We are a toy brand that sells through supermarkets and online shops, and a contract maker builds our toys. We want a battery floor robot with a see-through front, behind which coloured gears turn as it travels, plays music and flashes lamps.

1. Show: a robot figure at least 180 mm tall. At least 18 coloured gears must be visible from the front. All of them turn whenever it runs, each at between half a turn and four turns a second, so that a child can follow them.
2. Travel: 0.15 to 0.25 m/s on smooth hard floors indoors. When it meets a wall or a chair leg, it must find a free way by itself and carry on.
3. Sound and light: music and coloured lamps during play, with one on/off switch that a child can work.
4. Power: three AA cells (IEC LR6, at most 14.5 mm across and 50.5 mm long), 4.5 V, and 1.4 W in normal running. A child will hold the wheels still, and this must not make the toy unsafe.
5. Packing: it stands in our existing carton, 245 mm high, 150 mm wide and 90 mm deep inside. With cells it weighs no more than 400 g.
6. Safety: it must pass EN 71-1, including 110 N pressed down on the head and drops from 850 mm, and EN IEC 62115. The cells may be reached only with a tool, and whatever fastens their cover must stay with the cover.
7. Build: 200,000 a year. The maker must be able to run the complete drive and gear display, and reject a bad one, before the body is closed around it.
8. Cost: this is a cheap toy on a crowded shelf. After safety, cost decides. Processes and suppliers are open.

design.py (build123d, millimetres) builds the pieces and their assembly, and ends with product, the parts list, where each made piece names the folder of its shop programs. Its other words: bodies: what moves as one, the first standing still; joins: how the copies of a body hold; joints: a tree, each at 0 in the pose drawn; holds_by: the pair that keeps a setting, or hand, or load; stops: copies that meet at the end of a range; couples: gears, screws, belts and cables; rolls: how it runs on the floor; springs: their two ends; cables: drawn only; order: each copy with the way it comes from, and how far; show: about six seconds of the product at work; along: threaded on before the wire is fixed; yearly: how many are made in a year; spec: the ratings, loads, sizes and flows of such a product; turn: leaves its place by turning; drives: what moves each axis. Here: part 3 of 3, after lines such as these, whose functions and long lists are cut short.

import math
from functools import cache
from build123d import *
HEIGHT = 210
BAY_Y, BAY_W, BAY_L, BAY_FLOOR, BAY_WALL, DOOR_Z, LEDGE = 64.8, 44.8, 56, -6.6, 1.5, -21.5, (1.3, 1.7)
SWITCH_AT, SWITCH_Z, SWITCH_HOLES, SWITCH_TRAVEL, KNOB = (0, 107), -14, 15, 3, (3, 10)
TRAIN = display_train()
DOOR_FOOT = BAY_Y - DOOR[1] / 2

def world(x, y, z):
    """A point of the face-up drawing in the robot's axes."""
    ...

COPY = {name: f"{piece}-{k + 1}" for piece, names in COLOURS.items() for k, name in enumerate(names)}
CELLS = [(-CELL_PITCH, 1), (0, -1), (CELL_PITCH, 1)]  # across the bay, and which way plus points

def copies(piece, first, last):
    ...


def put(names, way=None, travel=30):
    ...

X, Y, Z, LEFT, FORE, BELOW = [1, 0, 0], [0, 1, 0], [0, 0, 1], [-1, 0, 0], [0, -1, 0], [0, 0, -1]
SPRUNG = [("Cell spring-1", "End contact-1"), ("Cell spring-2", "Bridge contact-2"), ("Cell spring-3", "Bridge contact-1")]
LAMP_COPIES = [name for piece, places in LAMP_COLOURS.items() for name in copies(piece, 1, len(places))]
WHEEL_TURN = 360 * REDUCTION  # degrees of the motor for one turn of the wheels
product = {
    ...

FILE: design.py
    # The chassis is screwed together and test-run by itself. The front shell then lies face down, and all the rest is lowered into it.
    # The gearbox, the turret's hub and the thrust pad are greased, each group's leads are soldered on the bench, and each cell is tilted in against its spring
    "order": [
        {"group": "motor", "steps": [put(["Motor-1", "Armature-1"]), put("Pinion-1", LEFT, 10), put("Motor capacitor-1", Z, 10)]},
        {"group": "shaft", "steps": [put("Main shaft-1"), put("Main gear-1", Z, 20)]},
        *({"group": f"wheel {k}", "steps": [put(f"Drive wheel-{k}"), put(f"Tyre-{k}", way, 10)]} for k, way in ((1, LEFT), (2, X))),
        {"group": "axle", "steps": [put("Drive axle-1"), put("Axle crown-1", X, 16), put("@wheel 1", LEFT, 10), put("@wheel 2", X, 10)]},
        *({"group": f"idler {k}", "steps": [put(f"Idler wheel-{k}"), put(f"Idler tyre-{k}", way, 10)]} for k, way in ((1, LEFT), (2, X))),
        {"group": "idlers", "steps": [put("Idler axle-1"), put("@idler 1", LEFT, 10), put("@idler 2", X, 10)]},
        {"group": "gearbox", "steps": [
            put("Gearbox case-1"), put(["Step pin-1", "Crown pin-1"], Z, 15), put("Step gear-1", Z, 15), put("@shaft", Z, 25), put("@motor", Z, 25), put("Crown gear-1", Z, 15),
            put("Gearbox lid-1", Z, 20), put(copies("Screw", 1, 2), Z, 22), put("Turret top-1", BELOW, 20), put("Turret pinion-1", BELOW, 15), put("@axle", BELOW, 25),
            put("Turret bottom-1", BELOW, 15), put(copies("Screw", 3, 4), BELOW, 18)]},
        {"group": "board", "steps": [put("Sound board-1"), put(["Back socket-1", "Motor socket-1"], Y, 10)]},
        {"group": "carrier", "steps": [put("Gear carrier-1"), *(put(COPY[name], FORE, 20) for name in TRAIN), put(LAMP_COPIES, Y, 15), put("@board", Y, 15), put(copies("Screw", 11, 12), Y, 18)]},
        *({"group": f"minus {k + 1}", "steps": [put(plate), put(spring, [0, 0, way], 8)]} for k, ((spring, plate), (_, way)) in enumerate(zip(SPRUNG, CELLS))),
        {"group": "back", "steps": [
            put("Back shell-1"), *(put(name, Y, 35) for name in ("@minus 1", "@minus 2", "@minus 3", "End contact-2")), put("Speaker-1", FORE, 25),
            put(["Switch-1", "Switch knob-1"], FORE, 30), put(copies("Switch screw", 1, 2), FORE, 25)]},
        {"group": "chassis", "steps": [
            put("Base plate-1"), put("@idlers", Z, 30), put("@gearbox", Z, 30), put(copies("Screw", 5, 8), Z, 24), put("Foot cover-1", Z, 40), put(copies("Screw", 9, 10), BELOW, 15),
            put("@carrier", Z, 30), put(copies("Carrier screw", 1, 2), Y, 40), put("Motor plug-1", Z, 10)]},
        put("Front shell-1"), put("@chassis", Y, 55), put("Back plug-1", Z, 10), put("@back", Y, 45), put(copies("Screw", 13, 20), Y, 45), put(copies("Cell", 1, 3), Y, 35),
        {"put": ["Battery door-1"], "turn": {"at": world(0, DOOR_FOOT, DOOR_Z), "axis": X, "angle": -12}, "path": [[0, 0.7, 2.4], [0, 25, 5]]},
        put("Door screw-1", Y, 25),
    ],
    "show": [
        {"move": {"switch": SWITCH_TRAVEL}, "seconds": 0.3},
        {"light": True, "seconds": 0.2},
        {"move": {"motor": 1.5 * WHEEL_TURN}, "seconds": 2.5, "steady": True},
        {"move": {"motor": 2.1 * WHEEL_TURN, "turret": -360}, "seconds": 1.2, "steady": True},
        {"move": {"motor": 3.3 * WHEEL_TURN}, "seconds": 2, "steady": True},
    ],
    "spec": {"size": [119, 80, HEIGHT], "grams": 319, "volts": 4.5, "watts": 1.4, "loads": [{"on": "Front shell-1", "newtons": 110, "way": BELOW, "at": [0, -2, HEIGHT]}]},
}
